**Background**

Operators of workplace and public car parks need a free-standing, single-cord Level 2 AC charging station on a post for electric cars. Cords left on the ground are driven over, and loose plugs are damaged or stolen. A two-port version will follow. It must share the post, cord storage and supply terminals.

**Goals**

- Deliver 30 A at 240 V through an SAE J1772 connector.
- Reach a car inlet 4.5 m in front of the post and 0.8 m above ground.
- Store the cord at least 50 mm clear of the ground, and take it back without power. The return pulls with no more than 50 N.
- Hold the stored plug against a 250 N pull, also in a power cut. Release it to a driver with a valid card.
- Place everything the driver operates no higher than 1,220 mm (accessible reach).
- Cut the output at 20 mA of leakage.

**Constraints**

- At most 2.0 m high and 400 mm wide.
- Bears a 500 N push at 0.8 m height.
- Outdoors in rain and sun, -30 to 50 °C, enclosure Type 3R.
- Footing: three M16 studs on a 120 mm circle, 65 mm proud. The conduit, 33.4 mm outside, rises 20.5 mm behind the circle's centre.
- Supply: 208/240 V, 60 Hz, 40 A breaker, three AWG 8 wires.
- Takes the operators' sign, 101.5 × 514 × 0.8 mm.
- One installer with hand tools; no module over 25 kg.
- One technician can reach the supply terminals with the post standing. Live parts stay out of a finger's reach until the terminals are uncovered.
- 4,000 a year. The maker builds outdoor electrical equipment and moulds its own plastics; no mould may need more than three slides.

# The design

**What the cord, the plug and a leaning visitor ask for**

The reach needs about 5.5 m of cord. With three 6 mm² cores it is 16 mm across and weighs about 0.4 kg/m. A push of 500 N at 0.8 m puts 500 × 0.765 = 383 N·m on the post's foot. The stored plug must hold 250 N with no current, so power may only release the lock.

**Hanging 5.5 m of cord in a post under 2 m**

A spring reel is the obvious store. On a 120 mm drum, 5.5 m takes 13 turns, 208 mm wide in one layer, and the mains and pilot must pass slip rings outdoors. A rope clamped near the cord's middle needs no rings.

The rope must pay out 2.6 m. A weight on a direct rope would fall as far, which 2.0 m doesn't allow. With a pulley on the weight it moves half as far: 1,309 mm in a mast whose cap ends at 1,810 mm.

About half the cord, 2.7 m or 11 N, hangs on the rope. Each iron weight is 5.3 kg, so the rope pulls with 52 / 2 = 26 N. Iron keeps the weight 295 mm long; concrete would take about 885 mm and leave 0.72 m of stroke. If a rope is cut, the weight brings 5.3 × 9.81 × 1.31 = 68 J onto a cellular buffer 55 mm thick.

The mast carries two weights, each on its own rope, for the two-port version. The left rope is parked in its fairlead.

**A post that stands on three studs**

The shell could carry the push itself, but a foot welded to it would soften the 6063-T6. A galvanised 50 × 80 × 4 steel pole stands inside instead, welded to a 12 mm plate between levelling nuts, with the conduit inside it. It sees 383 N·m / 19 cm³ = 20 MPa lengthwise and 26 MPa sideways. Two hat-shaped brackets pull the shell's inner ribs onto rubber bumpers on the pole.

The mast hangs on a knob behind the shell. Four screws from inside secure it, so none can be undone from outside.

**A head that is its own door**

A door would add a second long seal, hinges and a lock, while the electronics still need their own sealed room. So the head itself slides down into the shell, its flange in grooves 9 mm wide, and covers the supply terminals. Lifted 250 mm and propped with a key, it raises its lower edge to 1,040 mm; the lever clamps lie below that.

One screw locks the head. It is reached through the holster, so the plug must be out first. A sliding shroud still covers the clamps. In the connector's receptacle, the live bars end almost 5 mm behind the face of a wall with 4 mm holes.

**Locking the plug with no power**

A holding magnet lets go in a power cut. A sprung pawl doesn't: it overlaps the latch's hook by 3 mm, and a 20 N solenoid swings it clear. At 250 N the pawl sees about 250 × 1.9 / 12 = 40 MPa where it leaves the window's edge. The latch arm sees about 60 MPa, because the pull acts below it and to one side.

The solenoid draws its current through the plug's own contacts, so the relay that feeds a car also frees the plug. The price is a plug that starts out live. The pilot pins are 8 mm shorter than the power pins and part first. At 0.3 m/s that leaves 27 ms to open the relay.

**Thirty amps from conduit to plug**

Supply wires go into lever clamps on flat copper bars, which run without a joint to the head's connector. A bar carries 30 / (7.6 × 2) = 2 A/mm², 2.5 at its notch and 3.8 in the short tongue where the wire is clamped. Five clamps are fitted; two are spare for the second port. Both line cores of the cord pass through a leakage transformer, and earth passes outside it. The car's earth is unswitched and uses no board copper.

**Making 4,000 a year**

- **Extrusions:** shell and mast. Their sections give flutes, guide grooves, screw ribs and the sign's slots; the shell's window is routed out.
- **Mouldings:** PC-ABS for housings, PC for the head's and the mast's caps, glass-filled PBT for terminal block, holster and plug nose. Most housing walls are 3 mm with 1° draft. The housing has the most slides, three, for its gland and breather holes.
- **Sheet metal:** single plates are laser-cut and folded. Pole brackets and side springs, 8,000 a year each, are stamped.
- **Others:** weights are sand-cast, contact pins and sockets turned.

Relay, transformers, supply module, display, card reader, modem, solenoid, glands, buffers and fasteners are bought.

**From footing to first charge**

In the factory, the brackets are left slack in the shell, the power plate is fitted, and the roped weights go into the mast. The boards are wired before the front panel closes on its gasket. On site the installer levels the pole, lowers the shell over it, tightens the brackets from behind, and hangs and screws the mast. Then the supply wires are clamped, the head is propped, its connector plugged in and the shroud lowered. Last, the head is lowered and locked, the plug holstered and the rope clamped to the cord.

**Check against the brief**

- **30 A, J1772:** sized for it; temperature rise to be tested.
- **Reach 4.5 m:** met, about 5 m with the cord taut. The rope sets this limit.
- **Cord 50 mm off the ground:** met, about 80 mm. Without power, the rope's 26 N takes back the 11 N of cord.
- **Return pull 50 N:** met on paper, 26 N still and about 35 N with friction of 0.2 at the fairlead.
- **Plug held at 250 N:** to be tested. Pawl and latch see 40 and 60 MPa, and nylon is weaker hot and wet.
- **Card release:** missed for a driver who already pulls hard. Above about 20 N, friction holds the pawl against the solenoid until the pull eases. A question to the buyer: may such a driver have to let go first, or is a geared motor on the pawl worth its price and room?
- **Controls below 1,220 mm:** met, the keys reach 1,160 mm.
- **20 mA leakage:** to be tested.
- **Size:** met, 1,810 high and 344 wide.
- **500 N push:** to be tested. The pole sees 26 MPa and the upper bracket's ears 61 MPa from the push alone. The squeezed bumpers add to the ears' load, and the base plate and the shell's wall round the screws aren't worked out, and must be before release.
- **Type 3R, -30 to 50 °C:** to be tested. The gasket is squeezed from 3 to 2 mm, and the cap overlaps the shell by 8 mm.
- **Footing, conduit, sign:** met. The upper nuts end at 53 mm on the 65 mm studs, the 40 mm conduit hole lies 20.5 mm behind the circle's centre, and the sign's slot is 102.3 × 1.2 mm.
- **Supply:** 1.25 × 30 = 37.5 A suits the 40 A breaker. The clamps are sized for AWG 8; their grip is to be tested. At 208 V the solenoid gives only about 20 × (208 / 240)² = 15 N, so its coil must be rated for both voltages.
- **One installer, modules under 25 kg:** mass met, handling to be tested; the mast is heaviest at about 19 kg (weights 10.6, extrusion 7.2, the rest about 1).
- **Terminals reached by one technician, fingers kept out:** met by geometry. The propped head opens the shell up to 1,040 mm, and the clamps lie at 976 to 1,020 mm. The lowered shroud leaves 8.5 mm at most in front of the block, too little for a 12 mm finger.
- **Three slides at most:** met, the housing needs three.
- **Shared two-port parts:** met for post and cord storage, at the price of an idle 5.3 kg weight. Missed in part for the supply terminals: the second port has its clamps, but their bars end inside the block, with no receptacle for a second connector. The block must get one, fed by the spare bars and the earth bar. Clamps and first connector already take 97 of the 99 mm inside the shroud, so that must grow too; whether the shell leaves it room has to be worked out.

I see three more weak spots, and all stay open. A dead station has no hand release: the plug's handle shells and latch pin must come off. The pawl must get a release worked by a key. A fast snatch may part the power contacts before the relay opens; this needs testing. The solenoid must get its own small relay and leads from the power board, so that the plug comes out dead; this costs one more gland, in a drilled hole to spare the mould a fourth slide. Until then the need for a dead plug is missed: the relay's place and drive on the power board, the fuses and the leads' way down to the solenoid have to be worked out. The head's power lead bends to about 50 mm radius when lifted, under the 60 mm usual for daily flexing, but it moves only for service. The cable's maker must confirm that radius, or a more flexible lead is needed.

I have yet to draw the solenoid's own feed, the hand release and the second receptacle into the model that follows. All three hold up the station's release, for the receptacle changes the terminal block, its lid, its bars and the shroud.

design.py (build123d, millimetres) builds the pieces and their assembly, and ends with product, the parts list, where each made piece names the folder of its shop programs. Its other words: bodies: what moves as one, the first standing still; joins: how the copies of a body hold; joints: a tree, each at 0 in the pose drawn; after: joints that move first; holds_by: the pair that keeps a setting, or hand, or load; stops: copies that meet at the end of a range; loops: pins that close a linkage; couples: gears, screws, belts and cables; followers: pushed along until they touch; springs: their two ends; cables: drawn only; order: each copy with the way it comes from, and how far; show: about six seconds of the product at work; stands: false if it is held, hung or bolted down; mounted: what a wall, door or bench holds; comes_out: pulls right out; along: threaded on before the wire is fixed; bends: pressed aside as the other moves; limbs: a latch, tab or flap that bends as part of its piece; yearly: how many are made in a year; spec: the ratings, loads, sizes and flows of such a product; drives: what moves each axis; tools: tool points with their payload; harnesses: wires and cables with their ends, holds and runs, cut to length. Part 1 of 6:

FILE: design.py
"""Single-port bollard AC charging station, 240 V 30 A: body, retractor mast, head, holster and plug."""
import functools
from math import asin, cos, degrees, dist, radians, sin, sqrt, tan

from build123d import *


SIDES = (1, -1)
WALL, DRAFT, RIB, RIB_DRAFT, ROOT_R = 3, 1, 1.8, 0.6, 0.7  # mouldings
LOW = (Align.CENTER, Align.CENTER, Align.MIN)
PILOT = {2.9: 2.3, 3.5: 2.8, 4.2: 3.3}  # thread-forming screws
BOSS = {2.9: 6.4, 3.5: 7.5, 4.2: 8.4}
CLINCH_HOLE = {4: 5.4, 5: 6.4}
CLEAR = {2.9: 3.2, 3.5: 4, 4: 4.5, 4.2: 4.6, 5: 5.5, 6: 6.6}
UNC_D, UNC_PITCH, RIVET_NUT_D, RIVET_NUT_FLANGE = 6.35, 1.27, 9, 1.5  # 1/4-20

# Body
SHELL_H, SHELL_HALF, SHELL_WALL = 1206, 100, 4
FRONT_Y, FRONT_R, CORNER_R = -63, 340, 6
ROUND_Y, BACK_Y = 20, 106  # centre of the round back, and its flat
SILL_Z, WINDOW_HALF, WINDOW_R = 790, 87, 4
FLUTES, FLUTE_PITCH, FLUTE_R, FLUTE_DEPTH = 14, 12, 2.8, 1.5
SIDE_FLUTES, BACK_FLUTES = (-38, -14, 10), (8, 22, 36, 50)
RAIL_X, RAIL_T, RAIL_TOP, RAIL_CUT = 49, 3, 1194, 0.4  # rails that the mast bears on
GUIDE_X, GUIDE_T, GUIDE_PLAY = 90, 3, 0.5  # grooves for the head's flange
LEDGE_X, LEDGE_Y, LEDGE_T, SADDLE_X, SADDLE_T = 46, 90, 6, 16, 4  # seats of power plate and pole
BASE_D, BASE_T, BASE_Y, ANCHOR_CIRCLE = 154, 12, 21.5, 120
ANCHOR_L, ANCHOR_HOLE, NUT_H, WASHER_T, LEVEL_Z = 65, 18, 14.8, 3, 5.2  # M16
BASE_Z = LEVEL_Z + NUT_H + WASHER_T
ANCHORS = [(ANCHOR_CIRCLE / 2 * cos(radians(a)), ANCHOR_CIRCLE / 2 * sin(radians(a))) for a in (30, 150, 270)]
POLE_W, POLE_D, POLE_WALL, POLE_L, POLE_Y, POLE_BEVEL = 50, 80, 4, 680, 42, 25  # its sloping top leads the brackets on
CONDUIT_D, CONDUIT_BORE, CONDUIT_H, CONDUIT_HOLE = 33.4, 26.6, 740, 40  # the site's conduit, trade size 1
BRACKET_ZS, BRACKET_T, BRACKET_H, BRACKET_X = (260, 660), 3, 50, 41
STANDOFF_L, BUMPER_T = 16, 10  # the standoffs seat on the shell's back with the bumper squeezed by 2
BRACKET_EAR = BACK_Y - SHELL_WALL - STANDOFF_L - POLE_Y
BRACKET_END, BRACKET_PLAY, BRACKET_NUT_HOLE, BUMPER, BUMPER_RAMP = 56, 1, 8.7, (44, 70), (15, 4)  # ramp: long and high
BRACKET_SCREWS = [(s * BRACKET_X, z) for z in BRACKET_ZS for s in SIDES]
KNOB_Z, KNOB_NECK, KNOB_HEAD, KNOB_DROP = 150, 10, 18, 18
KNOB_AF, KNOB_STEM, KNOB_ROOT, KNOB_RELIEF, KNOB_HEAD_T, KEY_SLOT, KEY_EYE = 19, 12, 4.8, 2.5, 4, KNOB_NECK + 0.5, KNOB_HEAD + 2
MAST_SCREW_X, MAST_SCREW_HOLE, ADAPTER_PLAY, TOOTHED_T = 25, 7, 0.2, 0.7
MAST_SCREWS = [(s * MAST_SCREW_X, z) for z in (860, 1164) for s in SIDES]
BEARER_GAP, BEARER_T = 15, 2.5  # a rib each side of the mast screws bears their pull
KEEPER_T, KEEPER_D, KEEPER_XS, KEEPER_ZS, KEEPER_SCREWS = 2.5, 52, (-10, 12), (-70, -12), [(-2, z) for z in (-21, -61)]  # about its hole
KEEPER_HOLE, KEEPER_TAB_X, KEEPER_TAB_Z = 8, 6.7, 9

# Power plate: X right, Y up, Z toward the front
PLATE_Z, PLATE_HALF, PLATE_FOOT, PLATE_H, PLATE_T, PLATE_R = 936, 63.5, 7, 240, 2, 3
PLATE_NOTCH = (-40, 40, 214, PLATE_H + 10)  # way to the upper mast screws
PLATE_SCREWS = [(s * 52, y) for y in (15, 232) for s in SIDES]
WIRE_SHELF_X, WIRE_SHELF_L, WIRE_Z = (-41, 7), 28, 17  # the shelf that guides the supply wires
WIRE_SLOT_X, WIRE_SLOT = -17, (34, 13)
SHROUD_Y, SHROUD_H, SHROUD_HALF, SHROUD_D, SHROUD_T, SHROUD_TRAVEL = 22, 88, 52, 37, 2.5, 70
SHROUD_SCREWS = [(s * 57, y) for y in (100, 150) for s in SIDES]  # further apart than the shroud is deep, so that it doesn't cock
SHROUD_TAB, SHROUD_TAB_HALF, SHROUD_TAB_T, SHROUD_TAB_LIFT = 30, 7, 2, 4  # lift: degrees that free its nub
SHROUD_NUB, SHROUD_NUB_D, SHROUD_CATCH_D = 24, 5, 5.2
TIP_ROOM = (7.5, 3)  # across and deep, in the ledges, for the tips of the shroud's screws
SHROUD_CATCHES = [(0, SHROUD_Y + SHROUD_H + SHROUD_NUB + up) for up in (0, SHROUD_TRAVEL)]

# Terminal block with its receptacle: as the power plate, but Y up from the wires' mouths
BLOCK_X, BLOCK_Y, BLOCK_PITCH, BLOCK_WALL, BLOCK_DRAFT, CHANNEL, WIRE_MOUTH = -22, 40, 10, 2, 0.6, 8.6, 6
POLES, CHAMBER_L, SPARE_L, STRIPPED = [BLOCK_X + k * BLOCK_PITCH for k in range(-2, 3)], 30.5, 44, 13  # two spare, earth, L1, L2
BAR_Z, BAR_T, BAR_W, BAR_TIP, BAR_TONGUE = 9.2, 2, 7.6, 2.3, (4, 6)  # tongue: wide and long
BUS_Y, BUS_R, ARCH_Y = 33, 25, 24  # where the bars turn, the radius of the outermost, the foot of their arch
CAGE_T, CAGE_R, CAGE_Y, CAGE_L, CAGE_H, CAGE_SLOPE = 0.8, 4, 4.5, 20, 10, 5  # cage spring: its leg, and its loop
HELPER_Y, HELPER_HOOK = 9.5, (8.1, 1.8, 35)  # the leaf inside it: its foot; its hook's knee, reach and slope. The two press a wire with 70 to 85 N
CAGE_WINDOW, CAGE_BRIDGE, CAGE_PRESS = (4.4, 7), 2, 0.3
LEVER_AT, LEVER_W, LEVER_L, LEVER_HUB, LEVER_BACK, LEVER_SWING = (9.5, 26.5), 8, 34, 3.5, 6.5, 100
LEVER_PIN, LEVER_EYE, LEVER_SEAT = (3, 52), 3.2, 2.97  # the pin is free in the levers and tight in the block
CATCH_T, CATCH_BARB, CATCH_PLAY, CATCH_FLEX = 0.9, 0.3, 0.3, 5  # finger that keeps a lever shut; flex: degrees that free it
CAM_THROW, CAM_PAST = 3.2, 15  # the open lever stands this far past centre
SOCKET_X, SOCKET_Y, SOCKET_L, SOCKET_HALF, SOCKET_PLAY, SOCKET_CATCH = 28, -5, 18, 15.2, 0.3, (4, 8, 1)  # catch: from, to, high
SOCKET_WALL, SOCKET_HOLE, SOCKET_FUNNEL = SOCKET_Y + SOCKET_L, 4, 6  # the live bars lie behind this wall, out of a finger's reach
BAR_ENDS, BAR_EAR, BAR_NOTCH = (3, 5, 5), 2, 1.5  # behind the wall's face: earth makes first; the notch locates the clip
PRONG_D, PRONG_TIP, PRONG_COLLAR, PRONG_ROOT, PRONG_TAIL = 3.6, 34, (5.6, 1.5), 15.9, 2  # the connector's pins, from the receptacle's mouth
CRIMP_D, CRIMP_BORE = 4.8, 3.4  # crimp barrel for 6 mm2
PRONG_Z = BAR_Z + BAR_T + PRONG_D / 2
LID_Z, LID_EDGE, BUS_X = 2 * PRONG_Z - BLOCK_WALL, CHAMBER_L + 0.5, (BLOCK_X + SOCKET_X + BLOCK_PITCH) / 2
BLOCK_SCREWS = [(-37, 48.5), (9.4, 29), (37, 57)]
EARTH_EAR, EARTH_REACH, EARTH_EAR_W, EARTH_WASHER_T = Pos(BLOCK_X + BUS_R, BUS_Y) * Rot(0, 0, 135), 38, 10, 1.2
EARTH_STUD = tuple((Pos(0, BLOCK_Y) * EARTH_EAR * Pos(EARTH_REACH, 0)).position)[:2]

# Head connector: from the middle of the receptacle's mouth
CONNECTOR_HALF, CONNECTOR_H, CONNECTOR_L, CONNECTOR_WALL = SOCKET_HALF - SOCKET_PLAY, (LID_Z - BLOCK_WALL) / 2 - SOCKET_PLAY, 38, 1.6
CONNECTOR_GRIP, CONNECTOR_KEY = -24, (3, 15)  # key: wide and long
CONNECTOR_SCREWS, WAYS = [(s * 11.2, CONNECTOR_GRIP) for s in SIDES], [(1 - k) * BLOCK_PITCH for k in range(3)]
ROCKER_GAP, ROCKER_T, ROCKER_H, ROCKER_WEB, ROCKER_TAIL = 3.6, 2, 4, -3, -15  # side latches
CLIP_T, CLIP_R, CLIP_BACK, CLIP_REACH, CLIP_L, CLIP_PRESS = 0.5, 1, -3.7, 3, 7, 0.4  # presses a pin on its bar with 25 N
BARRIER_T, BARRIER_H = 1.1, 2  # tongue and groove between the connector's poles: 8 of creepage across the joint

# Mast: about its own axis
MAST_Y, MAST_HALF_W, MAST_HALF_D, MAST_R, MAST_WALL = 166, 72, 43, 60, 3
MAST_FOOT, MAST_TOP = 14, 1740
MAST_PAD, MAST_PAD_T = (11, 13), 7.5  # ribs inside the front wall, tapped for the mast screws: wide at crest and root, thick
MAST_FLUTES, MAST_FLUTE_R, MAST_FLUTE_DEPTH = range(-34, 35, 17), 4, 1  # degrees round each side
SIGN_W, SIGN_H, SIGN_T, SIGN_BED, SIGN_LIP, SIGN_PLAY = 101.5, 514, 0.8, 40, 49, 0.4
SIGN_Z = MAST_TOP - SIGN_H - 1  # room for the sign to grow in the sun
KNOB_HEX, KNOB_GROOVE = MAST_Y - SIGN_BED - BACK_Y - RIVET_NUT_FLANGE, MAST_WALL + 0.3
WEIGHT_X, RIB_T, RIB_TIP = 43, 3, 19  # guide ribs
WEIGHT_IN, WEIGHT_HALF, WEIGHT_L, WEIGHT_PLAY, WEIGHT_PIN = 16, 28, 295, 1.5, 12
PULLEY_R, PULLEY_RIM, PULLEY_W, PULLEY_STEP, PIN_D, PIN_L = 19, 21.5, 10, 0.7, 6, 32
PULLEY_SLOT, TOP_CHEEK = (PULLEY_W + 1, WEIGHT_PIN + PULLEY_RIM + 1.5), PULLEY_W / 2 + 4.3  # wide and deep; outer face
PULLEY_HUB, PULLEY_WEB, PULLEY_PLAY = 6, 14.5, 0.2  # radii that the web lies between; play on the pin
WEIGHT_PIN_PRESS, TOP_PIN_PRESS, TOP_PIN_L = 0.015, 0.05, 18
SHIPPING_X, SHIPPING_UP, SHIPPING_HOLE = MAST_SCREW_X, 230, 8  # an M6 screw pins each weight in transit
ROPE_D, ROPE_HOLE, BEAD_D = 4, 5, 8
BEAD_SEAT = sqrt(BEAD_D ** 2 - ROPE_HOLE ** 2) / 2  # a bead's centre over its hole
FAIRLEAD_HOLE, FAIRLEAD_PRESS, FAIRLEAD_L, FAIRLEAD_SEAT = 12, 0.08, 7.5, 5.5  # knurled shank, and the depth of its seat
FAIRLEAD_FLANGE, FAIRLEAD_THROAT, FAIRLEAD_FLARE, FAIRLEAD_R = (16, 2), 6.5, 20, 3  # flange: across and thick
FAIRLEAD_MOUTH = ROPE_HOLE + 2 * (FAIRLEAD_THROAT + FAIRLEAD_FLANGE[1]) * tan(radians(FAIRLEAD_FLARE))
PARKED_Z = FAIRLEAD_THROAT + ROPE_HOLE / 2 / tan(radians(FAIRLEAD_FLARE)) - BEAD_D / 2 / sin(radians(FAIRLEAD_FLARE))  # a bead's centre in the flare
ROPE_X, ANCHOR_X, TOP_PULLEY_X, TOP_PULLEY_H = WEIGHT_X + 3 * PULLEY_R, WEIGHT_X - PULLEY_R, WEIGHT_X + 2 * PULLEY_R, 25.5
REST_X, REST_Z, REST_STUD, REST_PRESS, REST_RIB = 36, 26, (8, 85), 0.03, 3.6  # pins through both walls that the shelf's ribs lie on
SHELF_H, SHELF_PLAY, SHELF_BEAM = 26, 0.5, (58, 14, 10, 2.2)  # beam: half length, half width, depth, wall
BUFFER_X, BUFFER_CUP = 32, 5  # inside the studs, so that one weight alone doesn't tip the shelf
BUFFER_D, BUFFER_T = 35, 55  # cellular: takes the 69 J of a weight whose rope is cut in 40 of travel, at about 4 kN
SHELF_Z = REST_Z + REST_STUD[0] / 2
WEIGHT_Z = SHELF_Z + SHELF_H + BUFFER_T
WEIGHT_PIN_Z = WEIGHT_Z + WEIGHT_L - WEIGHT_PIN
SHIPPING_SCREWS = [(s * SHIPPING_X, WEIGHT_Z + SHIPPING_UP) for s in SIDES]
TOP_HALF_W, TOP_HALF_D, TOP_END, TOP_H, TOP_DOME, TOP_CORNER, TOP_EDGE = 112, 54, 21, 70, 240, 12, 5
SPIGOT_L, SET_ANGLE, SET_DOWN, TOP_POST = 25, 25.5, 13, 43
TOP_SCREWS = [(a * 69, b * 28) for a in SIDES for b in SIDES]
SPIGOT_HALF, CHEEK_HALF, CHEEK_TIE, ROPE_GAP = 33, 11, 9, 1.5
STROKE = MAST_TOP - SPIGOT_L - WEIGHT_Z - WEIGHT_L
CORD_D, SHIM_T, SHIM_L = 16, 1.5, 34
CLAMP_R, CLAMP_Z, CLAMP_CORD, CLAMP_BEAD = 22, 1713, -2, 14.5
CLAMP_BORE, CLAMP_ROPE = CORD_D + 2 * SHIM_T - 0.8, ROPE_D + 0.6
CLAMP_RIB, CLAMP_WALL, CLAMP_SPIGOT = 10, 2.5, (4.8, 1)  # spigot: across and high
CLAMP_SCREWS = ((CLAMP_RIB, CLAMP_BEAD), (CLAMP_RIB, -15))

# Head: X right, Y up from the face's lower edge, Z toward the front from the housing's rim
PART_Y, FACE_Z = -20, 1030
APEX = PART_Y - FRONT_Y
FACE_HALF, FACE_H, BROW_STEP = 86.5, 260, 6
ROOM_HALF, ROOM_H, ROOM_ARCH, ROOM_D = 88, 343, 25, 65
FLANGE, GASKET_T, GASKET_FREE = 7, 2, 3  # the foam, squeezed and free
EAR_X, EAR_Y0, EAR_Y1, EAR_D, EAR_FLANGE = 158, 183, 268, 40, 2  # cord box under the right shoulder
CORD_X, CORD_Z, LEAD_X, LEAD_Z, LEAD_D = 136, -17.5, 46, -38, 12  # the power lead hangs right of the pole, the supply wires rise left of it
GLAND_D, GLAND_HOLE, GLAND_AF, GLAND_L, RELIEF_TOP, RELIEF_L = 25, 25.3, 29, 26, 5, 49  # gland M25 x 1.5
GLAND_THREAD, GLAND_NUT_AF, GLAND_NUT_H, GLAND_INSERT_L = 12, 32, 5, 14
WASHER_SEAL, WASHER_SEAL_FREE = 2.4, 3  # sealing washers under glands and breather: squeezed and free
RELIEF_R, RELIEF_TIP, RELIEF_COLLAR, RELIEF_PITCH, RELIEF_NECKS = 23, 10, 16, 7, (16.5, 15.5, 13.5, 11)
HEAD_SCREWS, SCREW_BAY = [(s * 73, y) for y in (16, 105, 285, 333) for s in SIDES], 12
EAR_SCREWS, EAR_BOSS, HEAD_POST, WELL_D, WELL_BORE = [(143, 253), (149, 212), (102, 197)], -7.5, 20, 13.5, 9
WELL_RING, WELL_GROOVE = (4.5, 1), (6.8, 0.8)  # O-ring between each post and its boss; groove: across and deep
CORE_GRIP, CORE_GRIP_HOLES, CORE_GRIP_T, CORE_GRIP_BORE = (110, 228), [(0, s * 15) for s in SIDES], 2.5, 10
VENT_X, VENT_D, VENT_HOLE, VENT_AF = -LEAD_X, 12, 12.3, 17  # breather M12 x 1.5
GUSSETS = [(s, y) for s in SIDES for y in (50, 165)] + [(-1, 220), (-1, 250)]  # side and height
SCREEN_Y, SCREEN_W, SCREEN_H, SCREEN_Z = 197, 115.2, 86.4, 20
BEZEL_Y, BEZEL_W, BEZEL_H, BEZEL_SLOPE, BEZEL_R, BEZEL_T = 194.5, 156, 114, 10, 5, 2.5
LENS, LENS_T, LENS_R = (127, 98), 2, 3
DISPLAY, DISPLAY_EARS = (144, 104.6, 12), (-2, -3.5)  # the module's case; front and back of its ears
DISPLAY_SCREWS = [(a * 66, BEZEL_Y + b * 63) for a in SIDES for b in SIDES]
KEY_Y, KEY_PITCH, KEY_D, KEY_DISH = 125, 25, 10, 14
KEYPAD, KEYPAD_T, KEYPAD_SQUEEZE, KEY_COLLAR = (118, 18), 2.1, 0.4, (13, 16.6)  # collar: inside and outside
KEY_WEB, KEY_STEM, KEY_STEM_Z, KEY_HOLLOW = 0.5, 3.6, 1.9, 6.6  # the stem ends 0.3 over its soldered switch
KEYS = [(k * KEY_PITCH, KEY_Y) for k in range(-2, 3)]
LIGHTS = [(-28, 76), (-9.5, 81), (9.5, 81), (28, 76), (-55, 108), (44, 108), (55, 108)]
LIGHT_D, LIGHT_L = 3, 6
BOARD_T, BOARD_R = 1.6, 3
KEY_BOARD_Y, KEY_BOARD_Z, KEY_BOARD = 102, 30, (125, 66)
KEY_SCREWS = [(x + KEY_PITCH / 2, 0) for x, y in KEYS[:-1]]  # between the keys, so that the board keeps the mat squeezed
KEY_BOARD_HOLES = [(s * x, y) for x, y in ((46, -21), (58.5, 13)) for s in SIDES] + [(x, KEY_Y - KEY_BOARD_Y) for x, y in KEY_SCREWS]
READER_Y, READER_Z, READER_HOLES = 43, 31, [(s * 38, 0) for s in SIDES]
BOARD_Z, POWER_Y, CONTROL_Y, POWER_BOARD, CONTROL_BOARD = -54, 135, 292, (124, 180), (124, 105)
POWER_HOLES, CONTROL_HOLES = ([(a * (w / 2 - 5), b * (h / 2 - 5)) for a in SIDES for b in SIDES] for w, h in (POWER_BOARD, CONTROL_BOARD))
INPUT_AT, OUTPUT_AT, TERMINAL_PITCH, TERMINAL_D, TERMINAL_MOUTH = (-39, -68), (-39, 44), 12.7, 18, 9  # places on the power board
RELAY_AT, SUPPLY_AT, METER_AT, LEAK_AT, HARNESS_AT = (-21, 4), (44, -42), (-13, -28), (28, 66), (6, 83)
RELAY, SUPPLY, METER, LEAK = (52, 35, 31), (27.2, 52.4, 24), (30, 20, 25), (14, 26, 12)  # their cases; of the leakage transformer, its foot
VARISTORS_AT, VARISTOR_LEADS, VARISTOR_HOLE = [(-47.5, -45), (-30.5, -53), (-8, -73)], [(-5, 0), (5, 0)], 1.3
HEAVY_HOLE, LEAD_PLAY, LEAD_PAIR = 2, 0.3, 6  # leads of the heavy parts, about each part's middle
TERMINAL_LEADS = [(k * TERMINAL_PITCH, s * 5.08) for k in (-1, 0, 1) for s in SIDES]
RELAY_LEADS = [(x + s * LEAD_PAIR / 2, y) for x in (-18, -1.3) for y in (-11, 11) for s in SIDES] + [(21, s * 7.5) for s in SIDES]
METER_LEADS = [(s * LEAD_PAIR / 2 - 9.3, y) for y in (-6, 6) for s in SIDES] + [(11, -s * 3) for s in SIDES]
SUPPLY_LEADS, SUPPLY_HOLE = [(-10.4, -22.8), (10.4, -22.8), (10.4, 22.2), (2.4, 22.2)], 1.5
LEAK_LEADS, LEAK_HOLE, LEAK_EYE_Z = [(-s * 4, y) for y in (9, -9) for s in SIDES], 1, 18
RADIO_AT, MODEM_AT, AERIAL_AT, ANTENNA_Y = (32, 42), (-28, 30), (-33, 47), 325  # places on the control board
RADIO, MODEM = (18, 20, 3.2), (19.9, 23.6, 2.2)
HEADERS = {"keys": (-42, -46), "reader": (-24, -46), "harness": (HARNESS_AT[0], -46), "display": (36, -46), "pilot": (54, -36)}
KEY_HEADER = (-42, 0)
SPRING_Z, SPRING_RIVETS, SPRING_T, SPRING_W, SPRING_R, RIVET_HOLE = -25, (122, 132), 0.5, 12, 3, 3.1  # side springs
SPRING_EDGE, SPRING_CROWN, SPRING_TIP, SPRING_PRESS = 6, (22, 28), 38, 0.3  # past a rivet: the foot's ends, the crown, the tip
SPRING_FREE = 3  # degrees that it is bent further than drawn: 1 more at the crown
RIVET_RING, RIVET_RING_Z, RIVET_SINK = (2.8, 1), -0.4, 5.8  # O-ring on each rivet, squeezed into a countersink
LUG_T, LUG_L = 0.5, 12
STUD_Y, STUD_Z, STUD_D, STUD_TIP = 155, 17, 4, 87.6  # studs for the cap's tabs
FOOT_Y, LEDGE_TOP, COVER_PLAY = SILL_Z - FACE_Z, -141, 0.3
APRON_WINDOW, APRON_DRAIN = (-66, 66, -155, -8), (30, 50)  # left, right, bottom, top; from and to
APRON_RAIL_X, APRON_RAIL_D, APRON_RIBS, APRON_RIB_D = 83, 24, (-159, -194, -229), 12
GRILLE_SLOTS, GRILLE_Y, GRILLE_PITCH, GRILLE_H, GRILLE_X0, GRILLE_X1 = 6, -219, 11.5, 4.5, 9.5, 81
COVER_SCREWS, GRILLE_SCREWS, GRILLE_POST = [(s * 74, -24) for s in SIDES], [(0, -170), (0, -218)], 26
PROP_LIFT, HEAD_LIFT, PROP_X, PROP_HOLE = 250, 420, 91, 5
PROP_HOLES = [(s * PROP_X, SHELL_H - PROP_LIFT - FACE_Z + PROP_HOLE / 2) for s in SIDES]  # a key through apron and cover lies across the shell's top
CAP_Z, CAP_H, CAP_DOME, CAP_EDGE, CAP_PLAY = 1198, 225, 270, 5.5, 0.5
CAP_RIBS = (-72, -24, 24, 72), (-42, -4, 34, 72)
SHOULDER_X, SHOULDER_Y0, SHOULDER_Y1, SHOULDER_R, SHOULDER_H, SHOULDER_SLOPE = 172, -31, 26, 18, 127, 22
SHOULDER_EDGE, SHOULDER_BLEND = 4.5, 3.5
TAB_W, TAB_T, TAB_X = 9, 1.8, 86.4  # a piece of its own, welded in
TAB_TIP, TAB_KNEE, TAB_FOOT, TAB_TOP, TAB_TONGUE = -7, 22, 34, 60, (1.8, 0.8, 176)  # tongue: wide at its crest, high, long
STAY_X, STAY_Y, STAY_W, STAY_BOSS, STAY_T, STAY_RISE, STAY_NUT_HOLE = 20, 200, 60, 8, 1.5, 16, CLINCH_HOLE[5]  # cap bracket

# Holster and plug: X right, Y up, Z out along the plug from the inlet's face
HOLSTER_Y, HOLSTER_Z, TILT, RECESS = -16, 920, 10, 13
KEYHOLE_R, KEYHOLE_W, KEYHOLE_H = 27.5, 30, 46
FUNNEL_RIBS, SADDLE_L, SADDLE_PLAY, RAMP_X = (48, 4, -40, -74), 3, 0.15, 2.5  # ribs: degrees round each side
NOSE_LEAD = (1.3, 0.8)  # chamfers on the nose, outside and inside
NOSE_D, NOSE_BORE, NOSE_L = 43.8, 35.2, 33.5  # SAE J1772 connector
GROOVE_IN, GROOVE_OUT, GROOVE_L = 33.8, 44.5, 35  # SAE J1772 inlet
CONTACTS = {  # SAE J1772: places, pin, inlet bore, pin length; then the connector's tube, socket, crimp barrel and its bore
    "power": dict(at=[(s * 15.7 / 2, 6.8) for s in SIDES], pin=3.6, bore=10.75, length=25, tube=10.3, socket=6.5, barrel=CRIMP_D, crimp=CRIMP_BORE),
    "earth": dict(at=[(0, -10.6)], pin=2.8, bore=9.85, length=29, tube=9.4, socket=5.5, barrel=CRIMP_D, crimp=CRIMP_BORE),
    "pilot": dict(at=[(s * 21.3 / 2, -5.6) for s in SIDES], pin=1.5, bore=7.45, length=17, tube=7, socket=3.5, barrel=2.5, crimp=1.3),
}
(LINE_1, LINE_2), (EARTH,), (PROXIMITY, CONTROL_PILOT) = (c["at"] for c in CONTACTS.values())  # SAE J1772: proximity under L1, pilot under L2
PIN_SEAT, PIN_HOLE, PIN_PRESS, PIN_LEAD = 6, 4, 0.04, 0.5  # knurled seat: length, hole, interference, lead-in
PIN_COLLAR, PIN_TAIL, PIN_TAIL_D, SOLDER_CUP = (6, 1.5), 8, 3, (1.5, 4)  # collar: across and long; cup: across and deep
PIN_END = -GROOVE_L - PIN_SEAT - PIN_TAIL
SOCKET_FRONT, SOCKET_TAIL, COLLAR_Z, SOCKET_COLLAR, SOCKET_EDGE, CRIMP_L = -28.5, 26, 12, 1, 0.2, 10
SOCKET_BORE, SOCKET_ROOM = 0.3, 2  # over the pin and past its tip
CROWN_SEAT, CROWN_L, CROWN_T, CROWN_PRESS = 0.9, 8, 0.2, 0.2  # contact spring: its seat over the pin, and how far it presses
SEAL_Z, SEAL_T, SEAL_SQUEEZE, SWITCH_LEADS = 66, 6, 0.6, [(s * 3, 14) for s in SIDES]
CORE_D, PILOT_CORE_D, SWITCH_LEAD_D = 4.8, 2.3, 1.6  # 6, 0.75 and 0.34 mm2
HOLSTER_SCREWS, HOLSTER_PAD, INLET_CORE = [(s * 52, y) for y in (-12, 45) for s in SIDES], 4.2, (0, 13.2)
HOLSTER_HALF, HOLSTER_FOOT, HOLSTER_BOSS, HOLSTER_RIB_X, HOLSTER_RIBS = 62, -30, 6, 47, (-18, -6, 39, 51)  # the plate, its bosses' height, its ribs
SECURITY_POST, SECURITY_END, SECURITY_INSERT, SECURITY_WAY = 13, -64, (6, 8), 6.4  # the post carries the screw to 3 from the keeper
SECURITY_TOP, SECURITY_L, SECURITY_TURNS, PLUG_ASIDE, PLUG_OUT = -16, 60, 15 * 360, 150, 450
PAWL_AT, PAWL_TAIL, PAWL_T, PAWL_PLAY, PAWL_TOOTH = (10, 60), 20, 4.4, 0.3, 2
PAWL_ARM, PAWL_STOP = (-4, 5), (10, 16)  # from its pivot: the edges of the arm, the ends of its stop
COIL_X, COIL_Y, COIL_Z, COIL_L, PLUNGER_STROKE, PLUNGER_COLLAR = -16, PAWL_AT[1] + PAWL_TAIL, -13.5, 40, 4, 14
COIL_HALF, COIL_FOOT = 12, 20  # its case, and the foot below it, from the axis
COIL_SCREWS = [(COIL_X - COIL_L / 2 + s * 11, COIL_Y - (COIL_HALF + COIL_FOOT) / 2) for s in SIDES]
GUARD_R, GUARD_TOP, GUARD_ARM, GUARD_T, GUARD_DEEP, GUARD_SHALLOW = 29, COIL_Y + 18, (-61, 56), 2, -60, -31  # lock cover
GUARD_SCREWS = [(GUARD_R + 6, 12), (-GUARD_R - 6, 12), (GUARD_R + 6, 88)]
BARREL_R, BARREL_L, BARREL_RIBS = 23, 74, (-25, 0, 25)  # ribs: degrees round each side
NOSE_FLANGE, RETAINER_T = (78, 81, 25.2), 2.5  # flange: from, to, radius
LATCH_HALF, HOOK_Z, HOOK_Y, ARM_Y, ARM_T, LATCH_PIVOT, LATCH_END, LATCH_SWING = 5, -9.2, 26.5, 31, 4, (87, 31.5), 136, 4  # the hook goes 1.5 past the pawl
LATCH_PIN_L = 16
PAWL_BEVEL, PAWL_LAND, HOOK_GUIDE = 48, 0.4, LATCH_HALF + 0.4  # the plate's window steers the hook onto the bevel
LATCH_SLOT, LATCH_STOP = LATCH_HALF + 0.5, ARM_Y - (LATCH_END - 1 - LATCH_PIVOT[0]) * tan(radians(LATCH_SWING))
HANDLE_WALL, TONGUE = 2.5, (1.3, 2.3, 1.5)  # tongue: from and to under the skin, high
HANDLE = [  # along the plug, up, lean of the section, half width, half height, rise of the crest
    (BARREL_L, 0, 0, 28, 28, 9), (92, 0, 0, 28, 28, 9), (113, 0.5, 9, 26, 27.5, 8), (133, -3.5, 23, 23.5, 25, 6.5),
    (152, -14, 35, 21, 22, 4), (170, -28, 39, 20, 20, 1.5), (189, -43.5, 39, 19, 19, 0.5), (208, -59, 39, 17.5, 17.5, 0)]
HANDLE_END = Pos(*HANDLE[-1][:2]) * Rot(0, 0, -HANDLE[-1][2])  # X along the cord
HANDLE_BEAD = (16.3, 2.5)  # round the handle's end: radius of its centre line and of its section
CORD_RIBS, CORD_BITE = (-24, -13), 1  # cord grip
HANDLE_SCREWS = [(96, -19), (149, 3.5), *[tuple((HANDLE_END * Pos(CORD_RIBS[0], s * 13.5)).position)[:2] for s in SIDES]]
CREST_H, BOOT_L, BOOT_NECK = 35, 62, 25
BUTTON = [(0, 3), (-8, 5.5), (-20, 5), (-30, 0.5)]  # the thumb button's back, from the latch's end and over its arm
DECK_Y, LATCH_SPRING_X, SWITCH_X, SWITCH_H, SWITCH_ENDS, SWITCH_HALF = 16, 126, 110, 6.5, (-9, 4), 2.9
LOCK_SPRING = dict(wire=0.5, outer=8, active_coils=6, free_length=20, fitted_length=PLUNGER_COLLAR)  # 1.3 N shut, 2.2 N pulled
LATCH_SPRING = dict(wire=0.6, outer=6.5, active_coils=7, free_length=21, fitted_length=ARM_Y - DECK_Y)  # 4.7 N shut, 6.9 N pressed

# What holds and takes the wiring
TIE_MOUNT, LEDGE_MOUNT = (13, 8, 7, 1.5, CLEAR[2.9]), (20, 14, 9, 2, CLEAR[4])  # saddles for cable ties: long, wide, high, foot, hole
LEDGE_TIES = [(x, -106) for x, y in PLATE_SCREWS[:2]]  # on the shell's ledges, below the power plate: power lead and supply wires
POST_Z, POST_D, POST_CORE, POST_PILOT, EARTH_TIE = -27, 8, 4, 11, (73, 180)  # the housing's posts for the earth terminal and the tie of the cord's earth
PANEL_TIES, PANEL_TIE_Z = [(s * 36, 270) for s in SIDES], 16  # inside the brow, opposite the control board's headers
HOLSTER_TIE = (-19.5, 45)  # keeps the solenoid's leads from pawl and hook
COMMON_AT, COMMON, COMMON_MOUTH = (33, 38), (46, 6.5, 9), 4  # the head's earth terminal: its place, its bar, the height of its holes
COMMON_WAYS, COMMON_SCREWS = [7 * (k - 1.5) for k in range(4)], [(s * 19, 0) for s in SIDES]  # ways: board link, cord, right spring, power lead
DISPLAY_SOCKET, READER_SOCKET, PH_PITCH, PH_H = (PANEL_TIES[0][0], 28, -DISPLAY[2]), (-30, 12, -BOARD_T), 2, 6  # JST PH headers on the modules' backs

MAST = Pos(0, MAST_Y, 0)
TOP = Pos(0, MAST_Y, MAST_TOP)
CLAMP = Pos(ROPE_X, MAST_Y, CLAMP_Z) * Plane.YZ.location
PLATE = Pos(0, LEDGE_Y - PLATE_T, PLATE_Z) * Rot(90, 0, 0)
BLOCK = PLATE * Pos(0, BLOCK_Y)
CONNECTOR = BLOCK * Pos(SOCKET_X, SOCKET_Y, PRONG_Z)
HEAD = Pos(0, PART_Y, FACE_Z) * Rot(90, 0, 0)
POWER = HEAD * Pos(0, POWER_Y, BOARD_Z + BOARD_T)
CONTROL = HEAD * Pos(0, CONTROL_Y, BOARD_Z + BOARD_T)
HOLSTER = Pos(0, HOLSTER_Y, HOLSTER_Z) * Rot(90 + TILT, 0, 0)
KEEPER = Pos(0, BACK_Y - SHELL_WALL, round(HOLSTER_Z + (BACK_Y - SHELL_WALL - KEEPER_D - HOLSTER_Y) * tan(radians(TILT))))
COIL = HOLSTER * Pos(COIL_X, COIL_Y, COIL_Z)
DIODE = HOLSTER * Plane((*EARTH, PIN_END), x_dir=Vector(CONTROL_PILOT) - Vector(EARTH), z_dir=(0, 0, 1)).location
FUSE, FUSE_BACK, FUSE_END = (5.2, 20), -3.5, 25  # the solenoid's fuses: their axes behind the pins, the ends of their free leads
STAY = Pos(0, PART_Y + ROOM_D + STAY_BOSS, FACE_Z + STAY_Y)
GRIP = HOLSTER * Rot(0, -90, 0)  # X along the plug, Z to the left
TAIL = HANDLE_END * Rot(0, 90, 0)  # in GRIP: Z along the cord
FLIP, FACING_FRONT, FACING_BACK = Rot(180, 0, 0), Rot(90, 0, 0), Rot(-90, 0, 0)


def lean(length, angle=DRAFT):
    return length * tan(radians(angle))


def face_z(x):
    """Height of the head's curved face over the housing's rim."""
    return APEX - FRONT_R + sqrt(FRONT_R ** 2 - x ** 2)


def shifted(places, dx, dy):
    return [(x + dx, y + dy) for x, y in places]


def grid_lines(xs, ys):
    return [((x, min(ys)), (x, max(ys))) for x in xs] + [((min(xs), y), (max(xs), y)) for y in ys]


CORD_GLAND = HEAD * Pos(CORD_X, EAR_Y0 + lean(-CORD_Z), CORD_Z) * Rot(90 + DRAFT, 0, 0)
LEAD_GLAND = HEAD * Pos(LEAD_X, lean(-LEAD_Z), LEAD_Z) * Rot(90 + DRAFT, 0, 0)
VENT = Pos(VENT_X - LEAD_X, 0) * LEAD_GLAND
CORD_OUTLET, LEAD_OUTLET = (seat * Pos(0, 0, WASHER_SEAL) for seat in (CORD_GLAND, LEAD_GLAND))
GLAND_HOLES = [(Pos((HEAD.inverse() * seat).position) * FACING_FRONT, d) for seat, d in ((CORD_GLAND, GLAND_HOLE), (LEAD_GLAND, GLAND_HOLE), (VENT, VENT_HOLE))]
SPRING_SEATS = [Plane((s * (ROOM_HALF - lean(-SPRING_Z)), 0, SPRING_Z), x_dir=(-lean(1), 0, -s), z_dir=(s, 0, -lean(1))).location for s in SIDES]
RIVET_SEATS = [seat * Pos(0, y) for seat in SPRING_SEATS for y in SPRING_RIVETS]
LUG_SEATS = [HEAD * seat * Pos(0, 0, -WALL) * FLIP * Rot(0, 0, s * 90) for s, seat in zip(SIDES, RIVET_SEATS[::2])]
CAP_SCREW_Z = FACE_Z + STAY_Y + 2 * STAY_RISE
CAP_BACK = Pos(0, BACK_Y + CAP_PLAY - lean(CAP_SCREW_Z - CAP_Z), CAP_SCREW_Z) * Rot(DRAFT - 90, 0, 0)
STAY_SEAT = STAY.inverse() * CAP_BACK
CAP_SEATS = [Pos(s * STAY_X, 0, -CAP_Z) * CAP_BACK for s in SIDES]
TAB_SEATS = [HEAD * Pos(s * TAB_X, STUD_Y, STUD_Z) * Rot(0, 90 - s * 90, 0) for s in SIDES]
SET_SEATS = [Pos(s * (MAST_HALF_W - MAST_R), 0, -SET_DOWN) * Rot(0, 0, 90 - s * (90 - SET_ANGLE)) * Pos(MAST_R, 0, 0) * Rot(0, 90, 0) for s in SIDES]
HOLSTER_SEATS = [Pos(x, y, -HOLSTER_PAD) * Rot(180 - TILT, 0, 0) for x, y in HOLSTER_SCREWS]
LEDGE_SEATS, COMMON_SEAT = [PLATE * Pos(*p, -PLATE_T) for p in LEDGE_TIES], HEAD * Pos(*COMMON_AT, POST_Z)
TIE_SEATS = [HEAD * Pos(*EARTH_TIE, POST_Z), *[HEAD * Pos(*p, PANEL_TIE_Z) * FLIP for p in PANEL_TIES], HOLSTER * Pos(*HOLSTER_TIE, -WALL) * FLIP]


# Features that many pieces share; each works on the part that is being built

def block(x0, x1, y0, y1, z0, z1, mode=Mode.ADD):
    with Locations(((x0 + x1) / 2, (y0 + y1) / 2, (z0 + z1) / 2)):
        Box(abs(x1 - x0), abs(y1 - y0), abs(z1 - z0), mode=mode)


def rounds(places, z0, z1, d, mode=Mode.ADD):
    with Locations(*[(p if isinstance(p, Location) else Pos(*p)) * Pos(0, 0, (z0 + z1) / 2) for p in places]):
        Cylinder(d / 2, abs(z1 - z0), mode=mode)


def holes(places, z0, z1, d):
    rounds(places, z0, z1, d, Mode.SUBTRACT)


def bosses(places, root, tip, d, mode=Mode.ADD, draft=RIB_DRAFT):
    """Drafted bosses or cored holes, d across at the tip."""
    radii = (d / 2 + lean(abs(tip - root), draft), d / 2)[::1 if tip > root else -1]
    with Locations(*[(p if isinstance(p, Location) else Pos(*p)) * Pos(0, 0, min(root, tip)) for p in places]):
        Cone(*radii, abs(tip - root), align=LOW, mode=mode)


def pilots(places, mouth, floor, screw):
    """Cored holes for thread-forming screws."""
    bosses(places, mouth, floor, PILOT[screw] - 2 * lean(abs(floor - mouth), 0.5), Mode.SUBTRACT, 0.5)


def countersinks(places, d):
    """Of 90 degrees, d across at the face."""
    bosses(places, d / 8, -d / 3, d / 3, Mode.SUBTRACT, 45)


def rect(x0, x1, y0, y1, r=0):
    with BuildSketch() as sketch:
        with Locations(((x0 + x1) / 2, (y0 + y1) / 2)):
            Rectangle(abs(x1 - x0), abs(y1 - y0))
        if r:
            fillet(sketch.vertices(), r)
    return sketch.sketch


def outline(points, r=0):
    area = sum(a[0] * b[1] - a[1] * b[0] for a, b in zip(points, [*points[1:], points[0]]))
    with BuildSketch() as sketch:
        Polygon(*(points if area > 0 else points[::-1]), align=None)
        if r:
            fillet(sketch.vertices(), r)
    return sketch.sketch


def drawn(sketch, root, tip, draft=DRAFT, mode=Mode.ADD, on=Plane.XY):
    """Extrudes a sketch from root to tip, narrowing toward the tip."""
    plane = on.offset(root)
    extrude(plane * sketch, abs(tip - root), dir=plane.z_dir * (1 if tip > root else -1), taper=draft, mode=mode)


def ribs(lines, root, tip, t=RIB, mode=Mode.ADD):
    """Drafted ribs, t thick at the root, each from one (x, y) to another."""
    for start, end in lines:
        run = Vector(end) - Vector(start)
        drawn(rect(0, run.length, -t / 2, t / 2), root, tip, RIB_DRAFT, mode, Plane(start, x_dir=run, z_dir=(0, 0, 1)))


def coved(sketch, root, tip, r, mode=Mode.ADD):
    """A drafted cup or pocket, rounded where its wall meets its floor."""
    with BuildPart() as cup:
        drawn(sketch, root, tip)
        fillet(cup.edges().group_by(Axis.Z)[-1 if tip > root else 0], r)
    add(cup.part, mode=mode)


def blend(part, z, r=ROOT_R):
    """Rounds the roots of the ribs and bosses that stand clear of the rim on the floor at height z."""
    floors = part.faces().filter_by(Plane.XY).filter_by_position(Axis.Z, z - 0.01, z + 0.01).sort_by(lambda face: face.bounding_box().diagonal)
    roots = [wire for wire in floors[-1].inner_wires()] + [face.outer_wire() for face in floors[:-1]]
    fillet([edge for wire in roots for edge in wire.edges()], r)


def turned(profile, mode=Mode.ADD):
    """Revolves (r, z) points about Z."""
    revolve(Plane.XZ * outline(profile), Axis.Z, mode=mode)


def strip(points, t, r):
    """Section of bent sheet along its middle line; r is the inside radius."""
    with BuildSketch() as sketch:
        with BuildLine():
            FilletPolyline(*points, radius=r + t / 2)
        trace(line_width=t)
    return sketch.sketch


def hexagon(across):
    with BuildSketch() as sketch:
        RegularPolygon(across / 2, 6, major_radius=False)
    return sketch.sketch


# Body

def post_outline(grow):
    """Bowed front, straight sides and round back with a flat: shell and head cap."""
    half, back = SHELL_HALF + grow, BACK_Y + grow
    corner = FRONT_Y + FRONT_R - sqrt((FRONT_R + grow) ** 2 - half ** 2)
    flat = sqrt(half ** 2 - (back - ROUND_Y) ** 2)
    with BuildSketch() as sketch:
        with BuildLine():
            ThreePointArc((-half, corner), (0, FRONT_Y - grow), (half, corner))
            Line((half, corner), (half, ROUND_Y))
            RadiusArc((half, ROUND_Y), (flat, back), -half)
            Line((flat, back), (-flat, back))
            RadiusArc((-flat, back), (-half, ROUND_Y), -half)
            Line((-half, ROUND_Y), (-half, corner))
        make_face()
        fillet(sketch.vertices().group_by(Axis.Y)[0], CORNER_R + grow)
        fillet(sketch.vertices().group_by(Axis.Y)[-1], CORNER_R + grow)
    return sketch.sketch


def shell_section():
    out = FLUTE_R - FLUTE_DEPTH
    front = [(x, FRONT_Y + FRONT_R - sqrt((FRONT_R + out) ** 2 - x ** 2)) for x in ((k - (FLUTES - 1) / 2) * FLUTE_PITCH for k in range(FLUTES))]
    side = [(SHELL_HALF + out, y) for y in SIDE_FLUTES]
    side += [((SHELL_HALF + out) * cos(radians(a)), ROUND_Y + (SHELL_HALF + out) * sin(radians(a))) for a in BACK_FLUTES]
    with BuildSketch() as void:
        add(post_outline(-SHELL_WALL))
        for s in SIDES:
            for y in (PART_Y - GASKET_T - WALL - GUIDE_PLAY - GUIDE_T, PART_Y + WALL + GUIDE_PLAY):
                add(rect(s * GUIDE_X, s * SHELL_HALF, y, y + GUIDE_T, 1), mode=Mode.SUBTRACT)
            add(rect(s * LEDGE_X, s * SHELL_HALF, LEDGE_Y, LEDGE_Y + LEDGE_T, 1), mode=Mode.SUBTRACT)
            add(rect(s * SADDLE_X - SADDLE_T / 2, s * SADDLE_X + SADDLE_T / 2, LEDGE_Y, BACK_Y, 0.5), mode=Mode.SUBTRACT)
    with BuildSketch() as section:
        add(post_outline(0))
        for s in SIDES:
            add(rect(s * RAIL_X, s * (RAIL_X + RAIL_T), BACK_Y - 3, MAST_Y - MAST_HALF_D, 0.5))
            for x in (s * MAST_SCREW_X + k * (BEARER_GAP + BEARER_T) / 2 for k in SIDES):
                add(rect(x - BEARER_T / 2, x + BEARER_T / 2, BACK_Y - 3, MAST_Y - SIGN_BED, 0.5))
        add(void.sketch, mode=Mode.SUBTRACT)
        with Locations(*front, *[(s * x, y) for x, y in side for s in SIDES]):
            Circle(FLUTE_R, mode=Mode.SUBTRACT)
    return section.sketch


def make_shell():
    back = lambda places: [Pos(x, BACK_Y, z) * FACING_FRONT for x, z in places]
    with BuildPart() as shell:
        drawn(shell_section(), 0, SHELL_H, 0)
        drawn(rect(-WINDOW_HALF, WINDOW_HALF, SILL_Z, SHELL_H + 10, WINDOW_R), 35, 70, 0, Mode.SUBTRACT, Plane.XZ)
        block(-SHELL_HALF, SHELL_HALF, BACK_Y - RAIL_CUT, MAST_Y, RAIL_TOP, SHELL_H, Mode.SUBTRACT)  # the head cap's skirt passes here
        holes(back(MAST_SCREWS), 0, SHELL_WALL, MAST_SCREW_HOLE)
        holes(back(BRACKET_SCREWS), 0, SHELL_WALL, CLEAR[6])
        holes(back(shifted(KEEPER_SCREWS, 0, KEEPER.position.Z)), 0, SHELL_WALL, CLEAR[5])
        holes(back([(0, KNOB_Z)]), 0, SHELL_WALL, RIVET_NUT_D)
        holes([PLATE * Pos(x, y, -PLATE_T) for x, y in PLATE_SCREWS + LEDGE_TIES], 0, -LEDGE_T, 4)
        holes([PLATE * Pos(x, y, -PLATE_T) for x, y in SHROUD_SCREWS], 0, -TIP_ROOM[1], TIP_ROOM[0])
    return shell.part


def make_base_plate():
    with BuildPart() as plate:
        Cylinder(BASE_D / 2, BASE_T, align=LOW)
        holes(ANCHORS, 0, BASE_T, ANCHOR_HOLE)
        holes([(0, POLE_Y - BASE_Y)], 0, BASE_T, CONDUIT_HOLE)
        block(-BASE_D / 2, BASE_D / 2, LEDGE_Y - 1 - BASE_Y, BASE_D, 0, BASE_T, Mode.SUBTRACT)  # clears the shell's ribs
    return plate.part


def make_pole():
    with BuildPart() as pole:
        with BuildSketch():
            RectangleRounded(POLE_W, POLE_D, 2 * POLE_WALL)
            RectangleRounded(POLE_W - 2 * POLE_WALL, POLE_D - 2 * POLE_WALL, POLE_WALL, mode=Mode.SUBTRACT)
        extrude(amount=POLE_L + POLE_D)
        split(bisect_by=Plane(Pos(0, 0, POLE_L) * Rot(POLE_BEVEL, 0, 0)), keep=Keep.BOTTOM)
    return pole.part


def make_pole_bumper():
    """The shell's ribs ride up the ramp at either end."""
    (wide, long), (run, rise) = BUMPER, BUMPER_RAMP
    half = [(long / 2, 0), (long / 2 - 0.2, BUMPER_T - rise), (long / 2 - run, BUMPER_T)]
    with BuildPart() as bumper:
        drawn(outline(half + [(-y, z) for y, z in half[::-1]]), -wide / 2, wide / 2, 0, on=Plane.YZ)
    return bumper.part

def make_pole_bracket():
    x, front, ear = (POLE_W + BRACKET_T) / 2 + BRACKET_PLAY, -(POLE_D + BRACKET_T) / 2, BRACKET_EAR + BRACKET_T / 2
    with BuildPart() as bracket:
        drawn(strip([(-BRACKET_END, ear), (-x, ear), (-x, front), (x, front), (x, ear), (BRACKET_END, ear)], BRACKET_T, BRACKET_T), -BRACKET_H / 2,
              BRACKET_H / 2, 0)
        holes([Pos(s * BRACKET_X, BRACKET_EAR) * FACING_BACK for s in SIDES], 0, BRACKET_T, BRACKET_NUT_HOLE)
    return bracket.part


def keeper_path():
    (edge, back), t = KEEPER_XS, KEEPER_T
    return [(edge, -t / 2), (back - t / 2, -t / 2), (back - t / 2, t / 2 - KEEPER_D), (edge, t / 2 - KEEPER_D)]


def make_head_keeper():
    """Channel that stands on edge on the shell's back; the security screw enters the hole in the tab of its front flange."""
    with BuildPart() as keeper:
        drawn(strip(keeper_path(), KEEPER_T, KEEPER_T), *KEEPER_ZS, 0)
        block(KEEPER_XS[0], KEEPER_TAB_X, -KEEPER_D, KEEPER_T - KEEPER_D, KEEPER_ZS[1], KEEPER_TAB_Z)
        holes([Pos(x, 0, z) * FACING_FRONT for x, z in KEEPER_SCREWS], 0, KEEPER_T, CLINCH_HOLE[5])
        holes([FACING_FRONT], KEEPER_D - KEEPER_T, KEEPER_D, KEEPER_HOLE)
    return keeper.part


def make_support_knob():
    root, r, head = KNOB_ROOT / 2, KNOB_HEAD / 2, KNOB_HEX + KNOB_GROOVE
    top = head + KNOB_HEAD_T
    with BuildPart() as knob:
        turned([(0, -KNOB_STEM), (root, -KNOB_STEM), (UNC_D / 2, 0.8 - KNOB_STEM), (UNC_D / 2, -KNOB_RELIEF), (root, -KNOB_RELIEF), (root, 0), (KNOB_NECK / 2, 0),
                (KNOB_NECK / 2, head), (r - 1, head), (r, head + 1), (r, top - 1), (r - 1, top), (0, top)])
        drawn(hexagon(KNOB_AF), 0, KNOB_HEX, 0)
    return knob.part


def make_adapter_cap():
    """Closes the gap between the shell's rails, and carries the sign. Y is up from the rails' top, Z forward from the mast's lips."""
    gap, half, top = MAST_Y - MAST_HALF_D - BACK_Y, RAIL_X - 0.3, SIGN_Z - RAIL_TOP
    bed = SIGN_BED - MAST_HALF_D + ADAPTER_PLAY
    with BuildPart() as cap:
        coved(rect(-half, half, 1, top, 3.5), bed, gap - 5, 1.5)
        drawn(rect(-RAIL_X - RAIL_T, RAIL_X + RAIL_T, 0, WALL), ADAPTER_PLAY, gap - ADAPTER_PLAY, RIB_DRAFT)
        coved(rect(-half + 2.5, half - 2.5, WALL + 0.2, top - 2.5, 1.5), bed, gap - 7.5, 1, Mode.SUBTRACT)
    return cap.part


def make_power_plate():
    t, foot = PLATE_T, PLATE_FOOT
    with BuildPart() as plate:
        drawn(rect(-PLATE_HALF, PLATE_HALF, foot, PLATE_H, PLATE_R), 0, -t, 0)
        drawn(rect(*PLATE_NOTCH, PLATE_R), 0, -t, 0, Mode.SUBTRACT)
        drawn(strip([(foot, -t / 2), (t / 2, -t / 2), (t / 2, WIRE_SHELF_L)], t, t), *WIRE_SHELF_X, 0, on=Plane.YZ)
        with BuildSketch(Plane.XZ):
            with Locations((WIRE_SLOT_X, WIRE_Z)):
                SlotOverall(*WIRE_SLOT)
        extrude(amount=-t, mode=Mode.SUBTRACT)
        holes(PLATE_SCREWS, 0, -t, CLEAR[4])
        holes(shifted(BLOCK_SCREWS, 0, BLOCK_Y), 0, -t, CLINCH_HOLE[4])
        holes(SHROUD_SCREWS, 0, -t, 3)  # tapped; the screws' shoulders seat on the plate
        holes([EARTH_STUD], 0, -t, 5)
        holes(SHROUD_CATCHES, 0, -t, SHROUD_CATCH_D)  # the tab catches here
    return plate.part


def shroud_room():
    inside = SHROUD_HALF - SHROUD_T
    with BuildPart() as room:
        coved(rect(-inside, inside, -10, SHROUD_Y + SHROUD_H - SHROUD_T, 2.5), 0, SHROUD_D - SHROUD_T, 1)
    return room.part


def make_terminal_shroud():
    t, half, top = SHROUD_T, SHROUD_HALF, SHROUD_Y + SHROUD_H
    (slot_x, low), high = SHROUD_SCREWS[0], SHROUD_SCREWS[-1][1]
    with BuildPart() as shroud:
        coved(rect(-half, half, 0, top, 5), 0, SHROUD_D, 1 + t)
        for s in SIDES:
            drawn(rect(s * (half - 1), s * (PLATE_HALF - 1), 0, high + 6, 2), 0, t, 0)
        drawn(rect(-SHROUD_TAB_HALF, SHROUD_TAB_HALF, top - t, top + SHROUD_TAB, 1), 0, SHROUD_TAB_T, 0)
        drawn(rect(1 - SHROUD_TAB_HALF, SHROUD_TAB_HALF - 1, top + SHROUD_TAB - 3, top + SHROUD_TAB - 1), SHROUD_TAB_T, 10)  # finger grip
        rounds(SHROUD_CATCHES[:1], 0, -1.2, SHROUD_NUB_D)
        add(shroud_room(), mode=Mode.SUBTRACT)
        drawn(outline([(-20, 0), (SHROUD_Y, 0), (SHROUD_Y + lean(SHROUD_D), SHROUD_D), (-20, SHROUD_D)]), -70, 70, 0, Mode.SUBTRACT, Plane.YZ)
        with BuildSketch():
            with Locations(*[(s * slot_x, (low - SHROUD_TRAVEL + high) / 2) for s in SIDES]):
                SlotOverall(high - low + SHROUD_TRAVEL + 4, 4.4, rotation=90)
        extrude(amount=t, mode=Mode.SUBTRACT)
    return shroud.part


# Terminal block and head connector; conductor 0 is earth, 1 and 2 are the lines

def arch(grow, start, end):
    """What the earth bar's middle line spans, grown; it starts at one height on the left and ends at another on the right."""
    left, right, r = BLOCK_X - grow, SOCKET_X + WAYS[0] + grow, BUS_R + grow
    with BuildSketch() as sketch:
        add(rect(left, BUS_X, start, BUS_Y + r))
        add(rect(BUS_X, right, end, BUS_Y + r))
        fillet(sketch.vertices().group_by(Axis.Y)[-1], r)
    return sketch.sketch


def bus_way(k, wide, start, end):
    """A conductor's way from its clamp, over the arch and down to the receptacle."""
    with BuildSketch() as sketch:
        add(arch(wide / 2 - k * BLOCK_PITCH, start, end))
        add(arch(-wide / 2 - k * BLOCK_PITCH, 0, 0), mode=Mode.SUBTRACT)
    return sketch.sketch


def bar_tongue(x):
    wide, long = BAR_TONGUE
    return rect(x - wide / 2, x + wide / 2, BAR_TIP, BAR_TIP + 2 * long, 1)


def clip_seat(k):
    return SOCKET_X + WAYS[k], SOCKET_WALL + BAR_ENDS[k] + BAR_EAR + CLIP_L / 2


def bus_bar(k):
    """One flat bar from the wire's clamp to the receptacle's contact, without a joint."""
    x, y = clip_seat(k)
    with BuildPart() as bar:
        with BuildSketch():
            add(bus_way(k, BAR_W, BAR_TIP + BAR_TONGUE[1], SOCKET_WALL + BAR_ENDS[k]))
            add(bar_tongue(POLES[2 + k]))
            add(rect(x - BAR_W / 2 - 1, x - BAR_W / 2 + BAR_NOTCH, y - CLIP_L / 2 - 0.2, y + CLIP_L / 2 + 0.2, 0.4), mode=Mode.SUBTRACT)
            if k == 0:
                with Locations(EARTH_EAR):
                    add(rect(BUS_R, EARTH_REACH, -EARTH_EAR_W / 2, EARTH_EAR_W / 2))
                with Locations(EARTH_EAR * Pos(EARTH_REACH, 0)):
                    Circle(EARTH_EAR_W / 2)
                    Circle(CLEAR[5] / 2, mode=Mode.SUBTRACT)
        extrude(amount=BAR_T)
    return bar.part


def make_earth_bar():
    return bus_bar(0)


def make_outer_line_bar():
    return bus_bar(1)


def make_inner_line_bar():
    return bus_bar(2)


def make_spare_bar():
    """For a clamp of the left port, which this station doesn't have."""
    with BuildPart() as bar:
        with BuildSketch():
            add(rect(-BAR_W / 2, BAR_W / 2, BAR_TIP + BAR_TONGUE[1], SPARE_L - 0.4, 1))
            add(bar_tongue(0))
        extrude(amount=BAR_T)
    return bar.part
